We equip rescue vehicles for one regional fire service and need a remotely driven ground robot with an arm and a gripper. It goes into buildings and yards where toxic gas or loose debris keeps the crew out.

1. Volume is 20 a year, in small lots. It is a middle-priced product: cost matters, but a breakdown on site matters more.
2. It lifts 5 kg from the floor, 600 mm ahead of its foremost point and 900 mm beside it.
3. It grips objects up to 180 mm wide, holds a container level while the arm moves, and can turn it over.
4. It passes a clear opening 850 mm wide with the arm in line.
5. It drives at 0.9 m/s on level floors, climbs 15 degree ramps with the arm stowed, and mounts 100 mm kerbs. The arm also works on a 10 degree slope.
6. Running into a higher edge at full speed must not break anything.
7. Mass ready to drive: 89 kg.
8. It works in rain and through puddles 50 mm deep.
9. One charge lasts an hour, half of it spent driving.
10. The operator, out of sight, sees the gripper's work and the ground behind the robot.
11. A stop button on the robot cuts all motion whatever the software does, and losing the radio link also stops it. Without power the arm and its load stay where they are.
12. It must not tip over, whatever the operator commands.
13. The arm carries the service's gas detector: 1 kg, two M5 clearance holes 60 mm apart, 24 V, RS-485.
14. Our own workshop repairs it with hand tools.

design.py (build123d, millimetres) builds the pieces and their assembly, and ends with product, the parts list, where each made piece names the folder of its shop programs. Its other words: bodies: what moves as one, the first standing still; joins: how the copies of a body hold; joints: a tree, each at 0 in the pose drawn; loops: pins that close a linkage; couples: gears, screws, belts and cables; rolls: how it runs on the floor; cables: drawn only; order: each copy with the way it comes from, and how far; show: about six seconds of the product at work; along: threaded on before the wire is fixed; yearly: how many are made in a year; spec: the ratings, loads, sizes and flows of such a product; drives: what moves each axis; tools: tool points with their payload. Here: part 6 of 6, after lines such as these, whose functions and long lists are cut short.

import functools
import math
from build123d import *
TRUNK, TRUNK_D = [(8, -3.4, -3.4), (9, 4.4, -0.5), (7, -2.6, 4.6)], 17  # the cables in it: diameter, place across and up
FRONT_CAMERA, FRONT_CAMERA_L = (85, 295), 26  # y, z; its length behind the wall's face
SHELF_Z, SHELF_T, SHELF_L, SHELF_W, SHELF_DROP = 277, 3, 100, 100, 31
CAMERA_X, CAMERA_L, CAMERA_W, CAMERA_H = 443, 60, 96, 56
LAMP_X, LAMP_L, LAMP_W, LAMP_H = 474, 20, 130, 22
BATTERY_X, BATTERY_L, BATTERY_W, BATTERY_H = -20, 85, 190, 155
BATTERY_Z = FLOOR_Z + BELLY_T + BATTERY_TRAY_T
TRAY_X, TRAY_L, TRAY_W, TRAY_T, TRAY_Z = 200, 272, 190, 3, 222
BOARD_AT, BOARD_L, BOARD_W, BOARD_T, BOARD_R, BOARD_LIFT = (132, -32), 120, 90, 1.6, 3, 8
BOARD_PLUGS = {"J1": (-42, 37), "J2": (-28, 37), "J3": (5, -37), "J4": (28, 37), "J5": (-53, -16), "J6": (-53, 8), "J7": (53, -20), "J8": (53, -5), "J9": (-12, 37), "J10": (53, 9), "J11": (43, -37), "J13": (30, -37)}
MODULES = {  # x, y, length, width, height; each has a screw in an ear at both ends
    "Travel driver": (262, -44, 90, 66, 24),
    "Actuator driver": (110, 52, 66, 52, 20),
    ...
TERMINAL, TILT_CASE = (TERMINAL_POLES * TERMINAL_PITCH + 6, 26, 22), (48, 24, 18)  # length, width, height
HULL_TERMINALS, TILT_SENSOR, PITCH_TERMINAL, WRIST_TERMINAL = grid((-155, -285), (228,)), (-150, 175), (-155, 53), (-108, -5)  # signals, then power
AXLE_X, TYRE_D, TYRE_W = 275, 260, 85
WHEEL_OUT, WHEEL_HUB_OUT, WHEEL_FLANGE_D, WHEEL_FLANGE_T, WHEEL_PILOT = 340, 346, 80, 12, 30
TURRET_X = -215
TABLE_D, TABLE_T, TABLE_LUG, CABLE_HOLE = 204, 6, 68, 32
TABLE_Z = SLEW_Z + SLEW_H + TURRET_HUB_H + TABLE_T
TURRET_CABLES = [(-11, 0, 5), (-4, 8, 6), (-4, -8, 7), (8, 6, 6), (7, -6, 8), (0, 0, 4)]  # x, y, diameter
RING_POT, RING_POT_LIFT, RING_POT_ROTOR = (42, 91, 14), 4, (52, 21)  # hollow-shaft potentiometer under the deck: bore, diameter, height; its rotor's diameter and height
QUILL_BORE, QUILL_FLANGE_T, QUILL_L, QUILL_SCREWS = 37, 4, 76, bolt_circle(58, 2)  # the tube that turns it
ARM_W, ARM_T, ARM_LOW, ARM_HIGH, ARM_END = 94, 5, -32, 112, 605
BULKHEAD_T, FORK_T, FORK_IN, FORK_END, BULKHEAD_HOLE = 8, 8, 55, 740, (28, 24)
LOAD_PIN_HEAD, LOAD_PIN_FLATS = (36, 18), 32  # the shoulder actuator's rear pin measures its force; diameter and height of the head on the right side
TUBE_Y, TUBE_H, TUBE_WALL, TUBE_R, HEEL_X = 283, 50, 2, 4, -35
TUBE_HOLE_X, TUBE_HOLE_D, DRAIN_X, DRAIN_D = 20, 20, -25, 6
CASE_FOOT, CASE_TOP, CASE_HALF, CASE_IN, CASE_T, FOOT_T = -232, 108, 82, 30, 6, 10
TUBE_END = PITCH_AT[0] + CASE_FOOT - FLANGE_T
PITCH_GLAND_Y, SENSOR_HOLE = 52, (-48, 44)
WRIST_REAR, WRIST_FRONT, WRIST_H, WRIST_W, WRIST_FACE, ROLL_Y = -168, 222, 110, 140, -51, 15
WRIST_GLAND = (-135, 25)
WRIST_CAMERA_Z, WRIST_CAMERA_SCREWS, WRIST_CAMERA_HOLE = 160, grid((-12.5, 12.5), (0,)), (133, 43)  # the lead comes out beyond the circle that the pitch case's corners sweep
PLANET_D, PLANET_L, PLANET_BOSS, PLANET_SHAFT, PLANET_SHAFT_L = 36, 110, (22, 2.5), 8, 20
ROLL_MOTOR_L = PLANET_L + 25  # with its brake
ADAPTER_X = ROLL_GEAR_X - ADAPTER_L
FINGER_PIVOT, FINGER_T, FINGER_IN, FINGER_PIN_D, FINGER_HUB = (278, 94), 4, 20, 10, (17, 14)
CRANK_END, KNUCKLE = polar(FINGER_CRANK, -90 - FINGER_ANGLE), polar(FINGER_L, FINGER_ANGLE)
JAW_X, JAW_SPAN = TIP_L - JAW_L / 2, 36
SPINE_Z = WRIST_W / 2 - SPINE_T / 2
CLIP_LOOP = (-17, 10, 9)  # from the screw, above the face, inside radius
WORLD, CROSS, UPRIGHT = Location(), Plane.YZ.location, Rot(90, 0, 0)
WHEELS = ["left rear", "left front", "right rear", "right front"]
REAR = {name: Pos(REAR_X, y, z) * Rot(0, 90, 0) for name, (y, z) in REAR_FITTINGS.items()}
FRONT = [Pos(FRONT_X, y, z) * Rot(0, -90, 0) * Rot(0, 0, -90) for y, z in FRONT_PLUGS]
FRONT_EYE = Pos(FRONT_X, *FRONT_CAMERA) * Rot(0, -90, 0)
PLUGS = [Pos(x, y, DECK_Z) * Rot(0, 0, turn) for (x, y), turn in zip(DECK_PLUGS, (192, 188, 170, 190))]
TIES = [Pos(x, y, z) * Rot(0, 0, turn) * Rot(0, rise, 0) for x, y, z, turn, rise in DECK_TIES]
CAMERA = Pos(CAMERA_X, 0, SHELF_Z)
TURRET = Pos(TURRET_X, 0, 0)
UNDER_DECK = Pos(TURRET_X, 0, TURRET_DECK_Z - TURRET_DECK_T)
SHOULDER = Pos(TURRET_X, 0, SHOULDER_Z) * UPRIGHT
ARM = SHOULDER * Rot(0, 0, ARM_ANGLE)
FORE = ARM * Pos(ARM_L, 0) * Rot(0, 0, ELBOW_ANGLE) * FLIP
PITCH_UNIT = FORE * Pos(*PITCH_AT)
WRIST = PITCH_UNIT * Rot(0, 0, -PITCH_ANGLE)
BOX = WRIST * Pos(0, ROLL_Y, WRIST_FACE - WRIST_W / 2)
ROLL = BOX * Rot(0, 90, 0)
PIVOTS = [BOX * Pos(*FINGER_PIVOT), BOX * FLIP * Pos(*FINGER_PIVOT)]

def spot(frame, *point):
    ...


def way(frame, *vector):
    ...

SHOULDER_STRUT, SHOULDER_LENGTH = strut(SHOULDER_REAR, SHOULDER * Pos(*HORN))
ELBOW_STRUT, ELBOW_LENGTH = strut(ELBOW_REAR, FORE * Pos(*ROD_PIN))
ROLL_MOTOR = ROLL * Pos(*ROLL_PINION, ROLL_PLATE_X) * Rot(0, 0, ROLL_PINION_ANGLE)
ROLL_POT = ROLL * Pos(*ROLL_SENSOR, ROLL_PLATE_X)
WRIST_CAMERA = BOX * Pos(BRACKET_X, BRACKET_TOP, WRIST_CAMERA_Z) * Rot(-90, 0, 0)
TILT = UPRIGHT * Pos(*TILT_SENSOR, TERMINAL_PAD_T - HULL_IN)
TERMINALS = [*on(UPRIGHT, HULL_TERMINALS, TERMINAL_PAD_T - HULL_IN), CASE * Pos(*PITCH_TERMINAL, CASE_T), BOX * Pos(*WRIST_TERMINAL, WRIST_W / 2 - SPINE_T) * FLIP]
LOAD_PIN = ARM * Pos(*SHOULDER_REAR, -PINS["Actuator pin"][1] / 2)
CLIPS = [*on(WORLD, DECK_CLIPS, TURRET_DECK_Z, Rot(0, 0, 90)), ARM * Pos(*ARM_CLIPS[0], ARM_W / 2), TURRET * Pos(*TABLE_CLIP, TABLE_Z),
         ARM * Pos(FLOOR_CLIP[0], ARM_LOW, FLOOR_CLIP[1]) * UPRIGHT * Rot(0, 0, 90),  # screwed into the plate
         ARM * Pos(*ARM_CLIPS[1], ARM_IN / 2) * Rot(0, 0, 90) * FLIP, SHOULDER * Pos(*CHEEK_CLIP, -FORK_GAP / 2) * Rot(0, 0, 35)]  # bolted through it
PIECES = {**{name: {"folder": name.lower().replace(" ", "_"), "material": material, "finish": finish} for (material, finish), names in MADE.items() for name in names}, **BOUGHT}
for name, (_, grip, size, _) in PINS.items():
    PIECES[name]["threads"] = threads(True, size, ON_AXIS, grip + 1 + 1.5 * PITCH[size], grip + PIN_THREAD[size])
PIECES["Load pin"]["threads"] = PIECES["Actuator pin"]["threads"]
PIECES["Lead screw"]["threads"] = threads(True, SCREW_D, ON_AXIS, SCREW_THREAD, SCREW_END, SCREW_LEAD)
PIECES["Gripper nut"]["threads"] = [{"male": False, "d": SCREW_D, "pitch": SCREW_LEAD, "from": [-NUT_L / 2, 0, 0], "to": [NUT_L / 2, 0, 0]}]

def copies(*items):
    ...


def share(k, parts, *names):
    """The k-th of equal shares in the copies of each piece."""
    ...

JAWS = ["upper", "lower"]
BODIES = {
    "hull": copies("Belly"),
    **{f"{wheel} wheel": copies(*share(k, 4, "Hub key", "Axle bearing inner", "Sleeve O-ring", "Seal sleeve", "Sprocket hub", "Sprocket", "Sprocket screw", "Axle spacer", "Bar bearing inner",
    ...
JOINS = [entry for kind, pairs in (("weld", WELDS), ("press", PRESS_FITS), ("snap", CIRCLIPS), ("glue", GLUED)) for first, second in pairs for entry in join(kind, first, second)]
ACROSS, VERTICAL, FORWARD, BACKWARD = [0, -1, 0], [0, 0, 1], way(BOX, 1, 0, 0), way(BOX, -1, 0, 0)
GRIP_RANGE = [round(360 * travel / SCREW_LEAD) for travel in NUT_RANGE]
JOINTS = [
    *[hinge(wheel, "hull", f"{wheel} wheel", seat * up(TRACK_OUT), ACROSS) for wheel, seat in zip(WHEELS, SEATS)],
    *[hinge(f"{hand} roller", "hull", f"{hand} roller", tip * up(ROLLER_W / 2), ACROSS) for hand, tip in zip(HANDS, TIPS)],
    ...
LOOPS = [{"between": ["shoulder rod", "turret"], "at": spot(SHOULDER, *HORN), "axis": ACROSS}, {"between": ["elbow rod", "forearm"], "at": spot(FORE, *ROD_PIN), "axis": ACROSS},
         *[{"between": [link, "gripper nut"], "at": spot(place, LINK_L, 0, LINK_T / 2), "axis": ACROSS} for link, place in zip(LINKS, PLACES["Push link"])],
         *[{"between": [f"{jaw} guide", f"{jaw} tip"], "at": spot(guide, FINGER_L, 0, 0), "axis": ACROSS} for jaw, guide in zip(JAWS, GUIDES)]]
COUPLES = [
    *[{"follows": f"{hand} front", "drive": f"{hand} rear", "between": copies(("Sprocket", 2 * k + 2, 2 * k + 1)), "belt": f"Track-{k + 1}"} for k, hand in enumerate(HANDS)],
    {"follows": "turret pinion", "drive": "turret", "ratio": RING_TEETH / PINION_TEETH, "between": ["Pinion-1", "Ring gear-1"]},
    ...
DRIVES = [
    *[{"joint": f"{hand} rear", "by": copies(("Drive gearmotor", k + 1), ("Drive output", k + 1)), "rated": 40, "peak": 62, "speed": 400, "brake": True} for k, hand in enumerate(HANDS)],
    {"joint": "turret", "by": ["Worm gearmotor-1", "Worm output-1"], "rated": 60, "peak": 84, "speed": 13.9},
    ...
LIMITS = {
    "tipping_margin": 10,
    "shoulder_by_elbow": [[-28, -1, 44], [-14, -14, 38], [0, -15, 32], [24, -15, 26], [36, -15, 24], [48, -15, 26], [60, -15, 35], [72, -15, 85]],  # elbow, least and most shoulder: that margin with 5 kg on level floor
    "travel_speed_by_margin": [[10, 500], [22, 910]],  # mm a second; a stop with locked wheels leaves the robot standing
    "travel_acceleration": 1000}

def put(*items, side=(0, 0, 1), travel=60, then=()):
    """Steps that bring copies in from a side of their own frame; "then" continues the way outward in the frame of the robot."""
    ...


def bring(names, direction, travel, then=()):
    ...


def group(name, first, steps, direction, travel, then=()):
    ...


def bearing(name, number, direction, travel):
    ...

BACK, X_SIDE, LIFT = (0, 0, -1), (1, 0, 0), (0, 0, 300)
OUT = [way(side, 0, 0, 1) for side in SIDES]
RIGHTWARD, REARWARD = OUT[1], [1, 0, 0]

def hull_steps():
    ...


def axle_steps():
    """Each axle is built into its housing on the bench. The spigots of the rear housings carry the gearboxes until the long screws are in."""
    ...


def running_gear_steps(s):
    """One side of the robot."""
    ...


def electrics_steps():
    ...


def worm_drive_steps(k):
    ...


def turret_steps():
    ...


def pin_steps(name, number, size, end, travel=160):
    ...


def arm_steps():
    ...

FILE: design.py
def pitch_unit_steps():
    left = OUT[0]
    plate = [*put(("Pitch housing", 1), ("Pitch housing screw", 1, 2, 3, 4)), *put(("Pitch shim", 1), side=BACK), bearing("Pitch", 1, RIGHTWARD, 30), *put("Pitch shaft", side=BACK, travel=110),
             *put("Pitch key", travel=10, then=[way(WRIST, 0, 0, 80)]), *put("Pitch gear", "Pitch spacer", travel=80)]
    steps = [bring(copies("Pitch foot"), way(FORE, -1, 0, 0), 20), *put("Pitch cap", ("Gland", 2)), *put("Case grommet", side=BACK),
             *put(("Terminal block", 3), ("Terminal screw", 5, 6), ("Pitch housing", 2), ("Pitch housing screw", 5, 6, 7, 8), travel=80),
             *put(("Pitch shim", 2), side=BACK, travel=90), bearing("Pitch", 2, left, 80), *worm_drive_steps(2), bring(["@worm drive 2"], left, 80), *put("Pitch motor screw"), *put("Plate dowel", side=BACK), *put("Case screw"),
             *group("pitch plate", "Pitch plate", plate, left, 90), *put("Pitch plate screw", "Pitch circlip", "Magnet cup", "Sensor magnet", "Angle sensor", "Sensor screw")]
    cover = put("Pitch cover", side=BACK) + put("Pitch cover screw")  # after the arm cable is plugged in through the window
    return group("pitch unit", "Pitch case", steps, way(FORE, 1, 0, 0), 30) + put("Flange screw", travel=20) + cover


def finger_steps(k):
    """Each pair of plates is screwed to its posts over what turns between them."""
    near, far, across = 2 * k + 1, 2 * k + 2, way(PIVOTS[k], 0, 0, 1)
    tip = [*put(("Jaw", k + 1), ("Link pin", k + 3), ("Link pin", k + 5), ("Fingertip", near), *share(k, 2, "Jaw screw", "Jaw pad")),
           *put(("Guide link", far), side=BACK), *put(("Finger hub", k + 3), ("Guide post", k + 1), ("Guide link", near), *share(k, 2, "Guide post screw"))]
    crank = put(("Push link", near)) + put(("Push link", far), side=BACK)
    steps = [*put(("Finger hub", k + 1)), *group(f"{JAWS[k]} crank", ("Link pin", k + 1), crank, across, 60), *group(f"{JAWS[k]} tip", ("Fingertip", far), tip, across, 60),
             *put(*share(k, 2, "Finger post"), ("Finger plate", near), *share(k, 2, "Finger screw"))]
    steps = group(f"{JAWS[k]} finger", ("Finger plate", far), steps, way(PIVOTS[k], 0, 1, 0), 150) + pin_steps("Finger pin", k + 1, 8, k + 1) + pin_steps("Finger pin", k + 3, 8, k + 3)
    return steps + put(("Nut pin", k + 1), travel=100) + put(*share(k, 2, "Pin clip"), side=X_SIDE, travel=20)


def wrist_steps():
    """Each bearing is pressed by its inner ring against an anvil: the roll bearings one after the other, with the spindle standing on its flange,
    and the thrust bearing onto the bare lead screw, before the grip motor plugs in."""
    left = OUT[0]
    steps = group("spine", "Wrist spine", put("Spine grommet", "Camera bracket", "Bracket screw", "Wrist camera", "Wrist camera screw", ("Terminal block", 4), ("Terminal screw", 7, 8)), left, 40) + put("Spine screw")
    motor = put("Drive pin", "Motor adapter", ("Gearmotor screw", 5, 6, 7, 8))
    screw = [bearing("Thrust", 1, FORWARD, 120), *put("Screw circlip", travel=120)]
    plate = [bring(copies("Roll gearmotor", "Roll output"), BACKWARD, 40), *put(("Gearmotor screw", 1, 2, 3, 4)),
             *group("roll pinion", "Roll pinion", [bearing("Pinion", 1, FORWARD, 20)], FORWARD, 40), *put("Pinion pin"),
             bring(copies("Roll sensor", "Roll sensor shaft"), BACKWARD, 40), *put("Sensor nut", "Sensor pinion", "Sensor set screw")]
    roll = [*put("Roll seal", side=BACK), *put("Wrist front", "Roll housing screw", "Roll spindle", travel=100),
            bearing("Roll", 1, BACKWARD, 80), *put("Roll spacer", side=BACK), bearing("Roll", 2, BACKWARD, 60), *put("Bore circlip", side=BACK),
            *put("Roll key", travel=3, then=[way(ROLL, 0, 0, -60)]), *put("Roll gear", "Roll circlip", side=BACK),
            *put("Roll post", side=BACK, travel=90), *put("Roll post screw"), *group("grip screw", "Lead screw", screw, FORWARD, 120),
            {"group": "grip drive", "steps": [{"put": copies("Grip gearmotor", "Grip output")}, *motor]}, bring(["@grip drive"], BACKWARD, 60), *put("Adapter screw", travel=140),
            *group("roll drive", "Roll motor plate", plate, BACKWARD, 160), *put("Roll plate screw", travel=140),
            *group("gripper frame", "Gripper base", [bring(copies("Gripper cheek"), FORWARD, 20), *put("Cheek screw")], FORWARD, 120), *put("Base screw", travel=120), *put("Gripper nut", side=X_SIDE),
            *put("Stop washer", "Stop washer screw"), *finger_steps(0), *finger_steps(1)]
    steps += group("roll unit", "Roll housing", roll, left, 150) + put("Front screw")
    return steps + group("shell", "Wrist shell", put(("Gland", 3), ("Gland nut", 2), "Lid nut", travel=30), left, 170) + put("Shell screw", "Wrist lid", "Lid screw")


ORDER = (hull_steps() + axle_steps() + running_gear_steps(0) + running_gear_steps(1) + electrics_steps() + turret_steps() + arm_steps() + pitch_unit_steps() + wrist_steps()
         + [{"put": copies("Cable tie"), "in_place": "tied"}])


# ================================================================ Product: cables
GREY, BLACK_LEAD, RED_LEAD, YELLOW_LEAD = "light grey plastic", "black rubber", "#c02020 plastic", "#d8b020 plastic"
TRAY_TOP = TRAY_Z + TRAY_T
BATTERY_TOP = BATTERY_Z + BATTERY_H + 14
TURRET_POLES = [(1, 14), (1, 34), (0, -38), (0, -10), (0, -24), (1, 24)]  # block, and place along it


def run(body, frame, *points):
    """Points of a cable on one body, as (x, y, z) or (x, y, z, and the cable's direction there)."""
    return [(body, Vector(spot(frame, *point[:3])), Vector(way(frame, *point[3:])) if point[3:] else None) for point in points]


def hull(*points):
    return run("hull", WORLD, *points)


def cable(diameter, finish, *runs):
    points = sum(runs, [])
    chords = [(b[1] - a[1]).normalized() for a, b in zip(points, points[1:])]
    return {"d": diameter, "finish": finish, "through": [[body, [round(value, 2) for value in at], [round(value, 3) for value in (heading or before + after).normalized()]]
                                                         for (body, at, heading), before, after in zip(points, chords[:1] + chords, chords + chords[-1:])]}


def port(name, x, side):
    """A plug on the left or right terminal row of a module."""
    centre_x, centre_y, _, width, height = MODULES[name]
    return centre_x + x, centre_y + 0.39 * width * side, TRAY_TOP + 0.6 * height


def board_plug(reference, along=0):
    x, y = BOARD_PLUGS[reference]
    return BOARD_AT[0] + x + along, BOARD_AT[1] + y, TRAY_TOP + BOARD_LIFT + BOARD_T + 8


def leave(point):
    return hull((*point, 0, 0, 1))


def enter(point):
    return hull((*point, 0, 0, -1))


def hop(diameter, finish, start, end, top=274):
    x, y = end[0] - start[0], end[1] - start[1]
    return cable(diameter, finish, leave(start), hull((start[0] + x / 2, start[1] + y / 2, top, x, y, 0)), enter(end))


def into_fitting(name, behind):
    return run("hull", REAR[name], (0, 0, -behind, 0, 0, 1))


def into_socket(k):
    return run("hull", PLUGS[k], (0, 0, -14, 0, 0, 1))


def terminal(k, body, x, side, heading):
    return run(body, TERMINALS[k], (x, 0.43 * TERMINAL[1] * side, 0.6 * TERMINAL[2], 0, 0, heading))


def through_turret(k, *runs):
    """From one of the hull's terminal blocks up the quill, where the bundle twists, and on along the runs."""
    (x, y, diameter), (block, pole) = TURRET_CABLES[k], TURRET_POLES[k]
    start = HULL_TERMINALS[block][0] + pole
    return cable(diameter, GREY if k else BLACK_LEAD, terminal(block, "hull", pole, 1, 1), hull(((start + TURRET_X + x) / 2, y + 32, 248)),
                 run("turret", TURRET, (x, y, TABLE_Z - TABLE_T - QUILL_L, 0, 0, 1), (x, y, TABLE_Z, 0, 0, 1)), *runs)


def in_clip(k, body, across, lift, heading):
    return run(body, CLIPS[k], (CLIP_LOOP[0] + across, 0, CLIP_LOOP[1] + lift, 0, heading, 0))


def deck_trunk(k, plug, *corner):
    """From a deck plug along the left edge, through the ties and the clips, and round the front corner to its plug under the nose of the deck."""
    diameter, across, lift = TRUNK[k]
    tied = [run("hull", tie, *[(x, across, lift, -1, 0, 0) for x in (8, -8)]) for tie in TIES]
    return cable(diameter, GREY, run("hull", PLUGS[plug], (30, 0, 14, 1, 0, 0)), *tied[:-1], in_clip(0, "hull", across, lift, 1), tied[-1], in_clip(1, "hull", across, lift, 1),
                 hull(*corner), run("hull", FRONT[k], (30, 0, 14, -1, 0, 0)))


def from_nose(k, *runs):
    return cable(TRUNK[k][0], GREY, run("hull", FRONT[k], (0, 0, -14, 0, 0, -1)), *runs)


# Supply rails
#   24 V power, 60 A: battery > main fuse > contactor > travel driver (2 x 30 A), > 25 A fuse > actuator driver (2 x 15 A), and > 10 A fuse > board J1, which clamps it. Minus returns from the travel driver.
#   24 V control, 5 A: main fuse > 5 A fuse > key switch > converter (12 V, 5 A for radio and cameras) and board J2. It stays on when the contactor drops. Three fuses beside J2 divide it:
#   1 A for the lamps and the processor's 5 V, 0.5 A for the arm's sensors and a 5 V of their own, and 2 A for the stop rail.
#   24 V stop rail, 2 A: J9 > stop button > a relay on the board that holds itself. It alone feeds the contactor's coil and the three spring brakes, so the button cuts the drives and sets the brakes
#   whatever the processor and the turning motors do. Only the key's reset contact, also on J9, closes the relay again. When the link is lost, the processor ramps the drives down and then opens coil and brakes.
#   A timer on the board, outside the processor, cuts the feed behind the relay after 1.5 s without the radio's link output, and restores it only on the radio's restart output.
#   Charging, 10 A: socket > the pack's own fuse and protection board. The drivers' heat goes through the aluminium tray into the hull.
# Loads
#   Travel motors: travel driver, 7 mm cables. Their brakes (0.4 A each) and Hall sensors: board J5 and J6, 4 mm cables.
#   Shoulder and elbow actuators, whose end switches cut their own motors: actuator driver, by the power plugs and the hull's front terminal block, three poles to a lead.
#   Turret and pitch motors (2.4 A), roll (0.8 A) and grip (1.4 A): the board's four bridges, J3. Roll brake (0.15 A): J13. These go by deck plug 3.
#   Their two-channel encoders, the potentiometers of turret, actuators and roll, and the angle sensor: J4. Tilt sensor, load pin and detector: 24 V and RS-485 from J4. These and the wrist camera's lead
#   to the radio go by deck plug 1 to the hull's rear terminal block. From the two blocks the 8 mm arm cable goes on to those in the wrist.
#   Lamp bar and green lamp: board J10 and J11. Driver commands: J7. Radio: J8. Rear camera: radio, by deck plug 2; its light by deck plug 1. Front camera: radio.
# The power rail and the leads of the camera's light are single wires; every other line is a sheathed cable with all its cores, drawn as one line
CABLES = [
    # Power
    cable(6, RED_LEAD, leave((BATTERY_X - 6, 50, BATTERY_TOP)), hull((25, 40, 268, 1, 0, 0), (170, 22, 274, 1, 0, 0)), enter(port("Fuse holder", -12, 1))),
    cable(6, BLACK_LEAD, leave((BATTERY_X + 6, 50, BATTERY_TOP)), hull((35, 30, 266, 1, -0.5, 0), (185, -10, 274, 1, -0.1, 0)), enter(port("Travel driver", -36, 1))),
    hop(6, RED_LEAD, port("Fuse holder", 8, -1), port("Contactor", -5, -1), 281),
    hop(6, RED_LEAD, port("Contactor", 4, -1), port("Travel driver", 22, -1), 281),
    hop(4, RED_LEAD, port("Contactor", -14, -1), port("Fuse block", 14, -1), 272),
    hop(4, RED_LEAD, port("Fuse block", 12, 1), port("Actuator driver", 26, 1), 270),
    hop(4, BLACK_LEAD, port("Travel driver", -24, 1), port("Actuator driver", 24, -1), 280),
    hop(3, RED_LEAD, port("Fuse block", -14, 1), board_plug("J1"), 258),
    hop(3, BLACK_LEAD, port("Actuator driver", -24, -1), board_plug("J1"), 262),
    cable(5, BLACK_LEAD, leave((BATTERY_X, 61, BATTERY_TOP)), hull((30, 70, 262, 1, 0.4, 0), (120, 92, 268, 1, 0, 0), (300, 88, 266, 1, -0.2, 0), (350, 30, 250), (343, -40, 236)), into_fitting("charger", 14)),
    # Control supply and stop circuit
    hop(4, RED_LEAD, port("Fuse holder", 0, -1), port("Fuse block", 0, -1), 264),
    cable(3, RED_LEAD, leave(port("Fuse block", 0, 1)), hull((205, 34, 262), (262, 38, 262), (330, 45, 250), (343, 56, 214)), into_fitting("key", 30)),
    cable(4, RED_LEAD, leave(board_plug("J9", -5)), hull((145, -2, 270, 1, -0.2, 0), (260, -14, 262), (322, -12, 256, 1, 0, -0.3), (341, -18, 222, 0, -0.2, -1)), into_fitting("stop", 30)),
    cable(3, RED_LEAD, leave(board_plug("J9")), hull((145, 16, 264, 1, 0.4, 0), (255, 44, 256), (325, 46, 254, 1, 0, -0.3), (342, 58, 218, 0, 0.4, -1)), run("hull", REAR["key"], (0, 4, -30, 0, 0, 1))),
    cable(3, RED_LEAD, run("hull", REAR["key"], (-4, 0, -30, 0, 0, -1)), hull((343, 72, 226), (325, 84, 256), (250, 84, 258)), enter(port("Converter", 22, 1))),
    hop(3, BLACK_LEAD, port("Contactor", -18, 1), board_plug("J9", 5), 279),
    hop(3, BLACK_LEAD, port("Converter", -20, -1), board_plug("J2"), 262),
    hop(3, BLACK_LEAD, port("Converter", 20, -1), port("Radio", -24, -1), 258),
    # Signals
    hop(3, GREY, board_plug("J8"), port("Radio", -14, -1), 277),
    hop(3, GREY, board_plug("J7"), port("Travel driver", -36, -1), 264),
    hop(3, GREY, board_plug("J7"), port("Actuator driver", 8, -1), 268),
    cable(3, BLACK_LEAD, leave(port("Radio", 26, 1)), hull((335, 86, 260)), into_fitting("aerial", 14)),
    # The front camera's lead runs along the right wall, clear of battery and tray
    cable(3, GREY, run("hull", FRONT_EYE, (0, 0, -FRONT_CAMERA_L, 0, 0, -1)), hull((-370, 99, 279), (-320, 105, 268, 1, 0, 0), (-100, 105, 268, 1, 0, 0), (205, 105, 270, 1, 0, 0), (256, 90, 276, 0.45, -1, -0.35)),
          enter(port("Radio", -18, 1))),
    cable(3, BLACK_LEAD, leave(board_plug("J11")), hull((230, -92, 262), (330, -95, 262, 1, 0, 0)), into_fitting("lamp", 26)),
    # The lamp bar's lead is thick enough for the rear gland to seal and grip it
    cable(6, RED_LEAD, leave(board_plug("J10")), hull((198, 2, 272, 1, 1, 0.3), (301, -10, 266, 1, 1, 0)), run("hull", REAR["gland"], (0, 0, -8, 0, 0, 1), (0, 0, 21, 0, 0, 1)),
          hull((480, -10, 222), (540, 20, 222), (533, 73, 239), (507, 91, 255, -1, -0.1, 0.4), (LAMP_X + LAMP_L / 2, LAMP_W / 2, SHELF_Z - SHELF_T - LAMP_H / 2, 0, -1, 0))),
    # Travel motors, brakes and Hall sensors
    cable(7, BLACK_LEAD, leave(port("Travel driver", -24, -1)), hull((200, -76, 276, -1, 0, 0), (88, -76, 268, -1, 0, -0.2), (52, -76, 232, 0, 0, -1)), enter((52, -76, 204))),
    cable(7, BLACK_LEAD, leave(port("Travel driver", -12, 1)), hull((205, -4, 278, -1, 0.3, 0), (88, 62, 268, -1, 0.4, -0.2), (52, 76, 232, 0, 0, -1)), enter((52, 76, 204))),
    *[cable(4, GREY, leave(board_plug(plug)), hull((62, y, 256), (44, y, 228, 0, 0, -1)), enter((44, y, 203))) for plug, y in (("J5", -68), ("J6", 68))],
    # To the deck plugs
    cable(7, BLACK_LEAD, leave(port("Actuator driver", 16, -1)), hull((175, -20, 268), (235, -60, 256)), into_socket(0)),
    cable(4, GREY, leave(board_plug("J4")), hull((215, -30, 266), (285, -34, 257)), into_socket(1)),
    *[cable(diameter, GREY, leave(board_plug(plug)), hull((200, y, 264), (272, y, 256)), into_socket(3)) for plug, diameter, y in (("J3", 5, -86), ("J13", 3, -81))],
    cable(3, GREY, leave(port("Radio", 0, -1)), hull((292, 30, 278), (300, -14, 260)), into_socket(1)),
    cable(3, GREY, leave(port("Radio", 12, 1)), hull((318, 73, 256)), into_socket(2)),
    # Over the deck
    deck_trunk(0, 0, (-416, -136, 308, -1, 0, -0.33)),
    deck_trunk(1, 1, (-400, -136, 327, -1, -0.15, -0.43), (-455, -104, 305, -0.2, 1, -0.2)),
    deck_trunk(2, 3, (-408, -142, 330, -1, 0, -0.33), (-464, -104, 305, -0.25, 1, -0.4), (-451, -34, 317, 0, 1, 0)),
    from_nose(0, hull((-365, -30, 250), (-300, 45, 220)), terminal(1, "hull", 12, -1, -1)),
    from_nose(1, hull((-350, -30, 270), (-200, 0, 212)), terminal(0, "hull", -10, -1, -1)),
    from_nose(2, hull((-375, 40, 272), (-332, 50, 228)), terminal(1, "hull", -20, -1, -1)),
    *[cable(3, finish, run("hull", PLUGS[1], (-2, 10, z, 0, 1, 0)), hull((330, y, 295), (375, y - 3, 293, 1, 0, 0)), run("hull", CAMERA, (x, -CAMERA_W / 2, 10, 0, 1, 0)))
      for finish, x, y, z in ((RED_LEAD, -16, -72, 10), (YELLOW_LEAD, -22, -67, 14))],
    cable(7, GREY, run("hull", PLUGS[2], (30, 0, 14, 1, 0, 0)), hull((210, 35, 297), (48, -62, 296), (-50, -62, 299), (-88, 0, 314), (-55, 80, 302), (40, 104, 297), (340, 104, 299, 1, 0, 0),
                                                                    (378, 62, 305), (CAMERA_X - CAMERA_L / 2, 20, 305, 1, 0, 0))),
    # Turret and lower arm
    cable(3, BLACK_LEAD, terminal(0, "hull", 20, 1, 1), hull((-138, 40, 262), (-142, 6, 302)), run("hull", UNDER_DECK, (RING_POT[1] / 2, 0, -RING_POT_LIFT - RING_POT[2] / 2, -1, 0, 0))),
    cable(4, BLACK_LEAD, terminal(0, "hull", 36, -1, 1), hull((-134, 77, 200, -1, 0, -1)), run("hull", TILT, (0, 0.39 * TILT_CASE[1], 0.6 * TILT_CASE[2], 0, 0, -1))),
    through_turret(0, run("turret", TURRET, (-32, 0, 395, -1, 0, 0), (-62, -10, 388), (-84, -45, 384, -0.1, -1, 0), (-82, -88, 388, 0, -1, 0.1), (-98, -105, 392, -1, 0, 0), (-114, -85, 395, 0, 1, 0))),
    # The leads of elbow actuator and detector are clipped low on the turntable, and cross the shoulder in a free loop outside the arm's left side
    through_turret(1, run("turret", TURRET, (-30, 4, 403, -1, -0.2, 0), (-63, -18, 397, -0.5, -1, -0.3)), in_clip(3, "turret", -4, 0, -1), run("turret", TURRET, (-76, -88, 420, -0.4, 0, 1), (-160, -70, 520), (-112, -60, 622)),
          in_clip(2, "lower arm", -4, 0, -1), run("lower arm", ARM, (-10, 20, 61, -0.1, -1, 0), (12, -22, 61, 1, 0, 0), (38, 10, 61, 0.1, 1, 0), (36, 90, 73), (-8, 152, 70), (-42, 205, 28)),
          run("elbow actuator", ELBOW_STRUT, (0, 66, 0, 1, 0, 0))),
    through_turret(2, run("turret", TURRET, (-28, -9, 402, -1, -0.1, 0), (-55, -25, 396, -0.5, -1, -0.4)), in_clip(3, "turret", 4, 0, -1), run("turret", TURRET, (-67, -88, 420, -0.4, 0, 1), (-150, -72, 520), (-106, -66, 626)),
          in_clip(2, "lower arm", 4, 0, -1), run("lower arm", ARM, (42, 82, 55, 1, -0.75, 0), (172, -30, 53), (266, -72, 53), (360, -66, 53), (432, -30, 55), (400, 8, 58, -1, 0.35, 0))),
    # The shoulder actuator's lead and the arm cable pass in front of the shoulder's boss and over it, so that raising the arm slackens them
    through_turret(3, in_clip(6, "turret", 0, -4.5, 1), run("turret", SHOULDER, (-32, 8, -13, 0.25, 1, 0)), run("lower arm", ARM, (42, 25, -12, 1, -0.4, 0), (130, -8, -27), (205, 30, -33), (290, 68, -22)),
          run("shoulder actuator", SHOULDER_STRUT, (155, 42, 0, -1, 0, 0))),
    # The load pin's lead goes with them, comes out under the arm, and hangs in a loop on its right side
    through_turret(5, in_clip(6, "turret", 6, -1.5, 1), run("turret", SHOULDER, (-26, 10, -6, 0.4, 1, 0)), run("lower arm", ARM, (40, 18, -4, 1, -0.7, -0.1), (100, -28, -26)), in_clip(4, "lower arm", 0, 0, -1),
          run("lower arm", ARM, (260, -63, -50), (354, -90, -58), (446, -60, -58)), run("lower arm", LOAD_PIN, (-10, -15, -LOAD_PIN_HEAD[1] / 2, 0.6, 0.8, 0))),
    # Arm cable: inside the lower arm, with a bight for the elbow, over the elbow's boss and up the forearm
    through_turret(4, in_clip(6, "turret", 0, 4, 1), run("turret", SHOULDER, (-33, 8, 0, 0.25, 1, 0.1)), run("lower arm", ARM, (42, 25, 8, 1, -0.4, 0.1), (130, -8, 26)), in_clip(5, "lower arm", 0, 2, 1),
          run("lower arm", ARM, (385, 2, 33, 1, 0, 0), (505, 52, 31, 1, 0, 0), (ARM_END, BULKHEAD_HOLE[0], 0, 1, 0, 0)),
          run("forearm", FORE, (38, 24, 10), (-14, 135, 4), (TUBE_HOLE_X, TUBE_Y - TUBE_H / 2 + 1, 0, 0, 1, 0), (60, TUBE_Y + 10, 0, 1, 0, 0), (TUBE_END, TUBE_Y, 0, 1, 0, 0)),
          run("forearm", PITCH_UNIT, (-184, -36, -8)), terminal(2, "forearm", -14, -1, -1)),
    # Pitch unit and the loop to the long box
    cable(4, BLACK_LEAD, terminal(2, "forearm", -2, -1, 1), run("forearm", PITCH_UNIT, (-160, -22, -16), (-183, 2, -22), (-194, 14, -4, 0, 0, 1))),
    cable(3, BLACK_LEAD, terminal(2, "forearm", 18, 1, 1), run("forearm", PITCH_UNIT, (-85, -52, 2), (-48, -44, 33, 0, 0, 1), (-34, -31, 52), (-15.5, -14.2, 52, 1, 0.9, 0))),
    cable(8, GREY, terminal(2, "forearm", 12, -1, 1), run("forearm", PITCH_UNIT, (-156, -16, -19), (-182, 24, -12), (CASE_FOOT + 8, PITCH_GLAND_Y, 0, -1, 0, 0), (CASE_FOOT - 21, PITCH_GLAND_Y, 0, -1, 0, 0)),
          run("forearm", WORLD, (262, -22, 1545), (205, -45, 1488), (150, -48, 1445), (100, -58, 1426), (72, -72, 1470), (105, -86, 1548)), run("wrist", WORLD, (165, -96, 1625)),
          run("wrist", BOX, (WRIST_GLAND[0], -WRIST_H / 2 - 21, WRIST_GLAND[1], 0, 1, 0), (WRIST_GLAND[0], 8 - WRIST_H / 2, WRIST_GLAND[1], 0, 1, 0), (-116, -8, 22)), terminal(3, "wrist", 5, -1, -1)),
    # Inside the long box; the grip motor's cable lies on the roll axis, with a slack loop to twist
    cable(4, BLACK_LEAD, terminal(3, "wrist", 16, 1, 1), run("wrist", BOX, (-70, -28, -10)), run("wrist", ROLL_MOTOR, (0, 0, -ROLL_MOTOR_L, 0, 0, 1))),
    cable(4, BLACK_LEAD, terminal(3, "wrist", -32, -1, 1), run("wrist", BOX, (-132, 25, -25), (-75, 30, -35)), run("hand", ROLL, (0, 0, ADAPTER_X - PLANET_L, 0, 0, 1))),
    cable(3, BLACK_LEAD, terminal(3, "wrist", 18, -1, 1), run("wrist", BOX, (-70, 36, 5), (20, 32, -45)), run("wrist", ROLL_POT, (0, 0, -20, 0, 0, 1))),
    cable(3, BLACK_LEAD, terminal(3, "wrist", 28, -1, 1), run("wrist", BOX, (-52, 22, 30), (100, 40, 42, 1, 0, 0), (*WRIST_CAMERA_HOLE, SPINE_Z, 0, 0, 1), (136, 55, 130)), run("wrist", WRIST_CAMERA, (-23, 0, 13, 1, 0, 0)))]

product = {
    "name": "Wheel-and-track rescue robot with a five-axis arm",
    "yearly": 20,
    "pieces": PIECES,
    "bodies": BODIES,
    "joins": JOINS,
    "joints": JOINTS,
    "loops": LOOPS,
    "couples": COUPLES,
    "rolls": {"along": [-1, 0, 0], "wheels": [[wheel, f"Tyre-{k + 1}"] for k, wheel in enumerate(WHEELS)]},
    "drives": DRIVES,
    "limits": LIMITS,
    "tools": [{"on": "Gripper base-1", "at": spot(BOX, FINGER_PIVOT[0] + KNUCKLE[0] + JAW_X, 0, 0), "payload_kg": 5}],
    "cables": CABLES,
    "order": ORDER,
    "show": [
        {"move": {"roll": 300, "gripper": GRIP_RANGE[1]}, "seconds": 1.2},
        {"move": {"shoulder": 33, "elbow": 58, "wrist pitch": 10, "turret": -10}, "seconds": 1.6},
        {"move": {"gripper": 0}, "seconds": 0.6},
        {"move": {"shoulder": 10, "elbow": 0, "wrist pitch": 25, "turret": -45, "wrist roll": 90}, "seconds": 1.6},
        {"move": {"roll": 0, "shoulder": 0, "wrist pitch": 0, "turret": 0, "wrist roll": 0}, "seconds": 1.2}],
    "spec": {"grams": 89000, "volts": 24, "size": [None, 2 * WHEEL_OUT + TYRE_W, None]}}
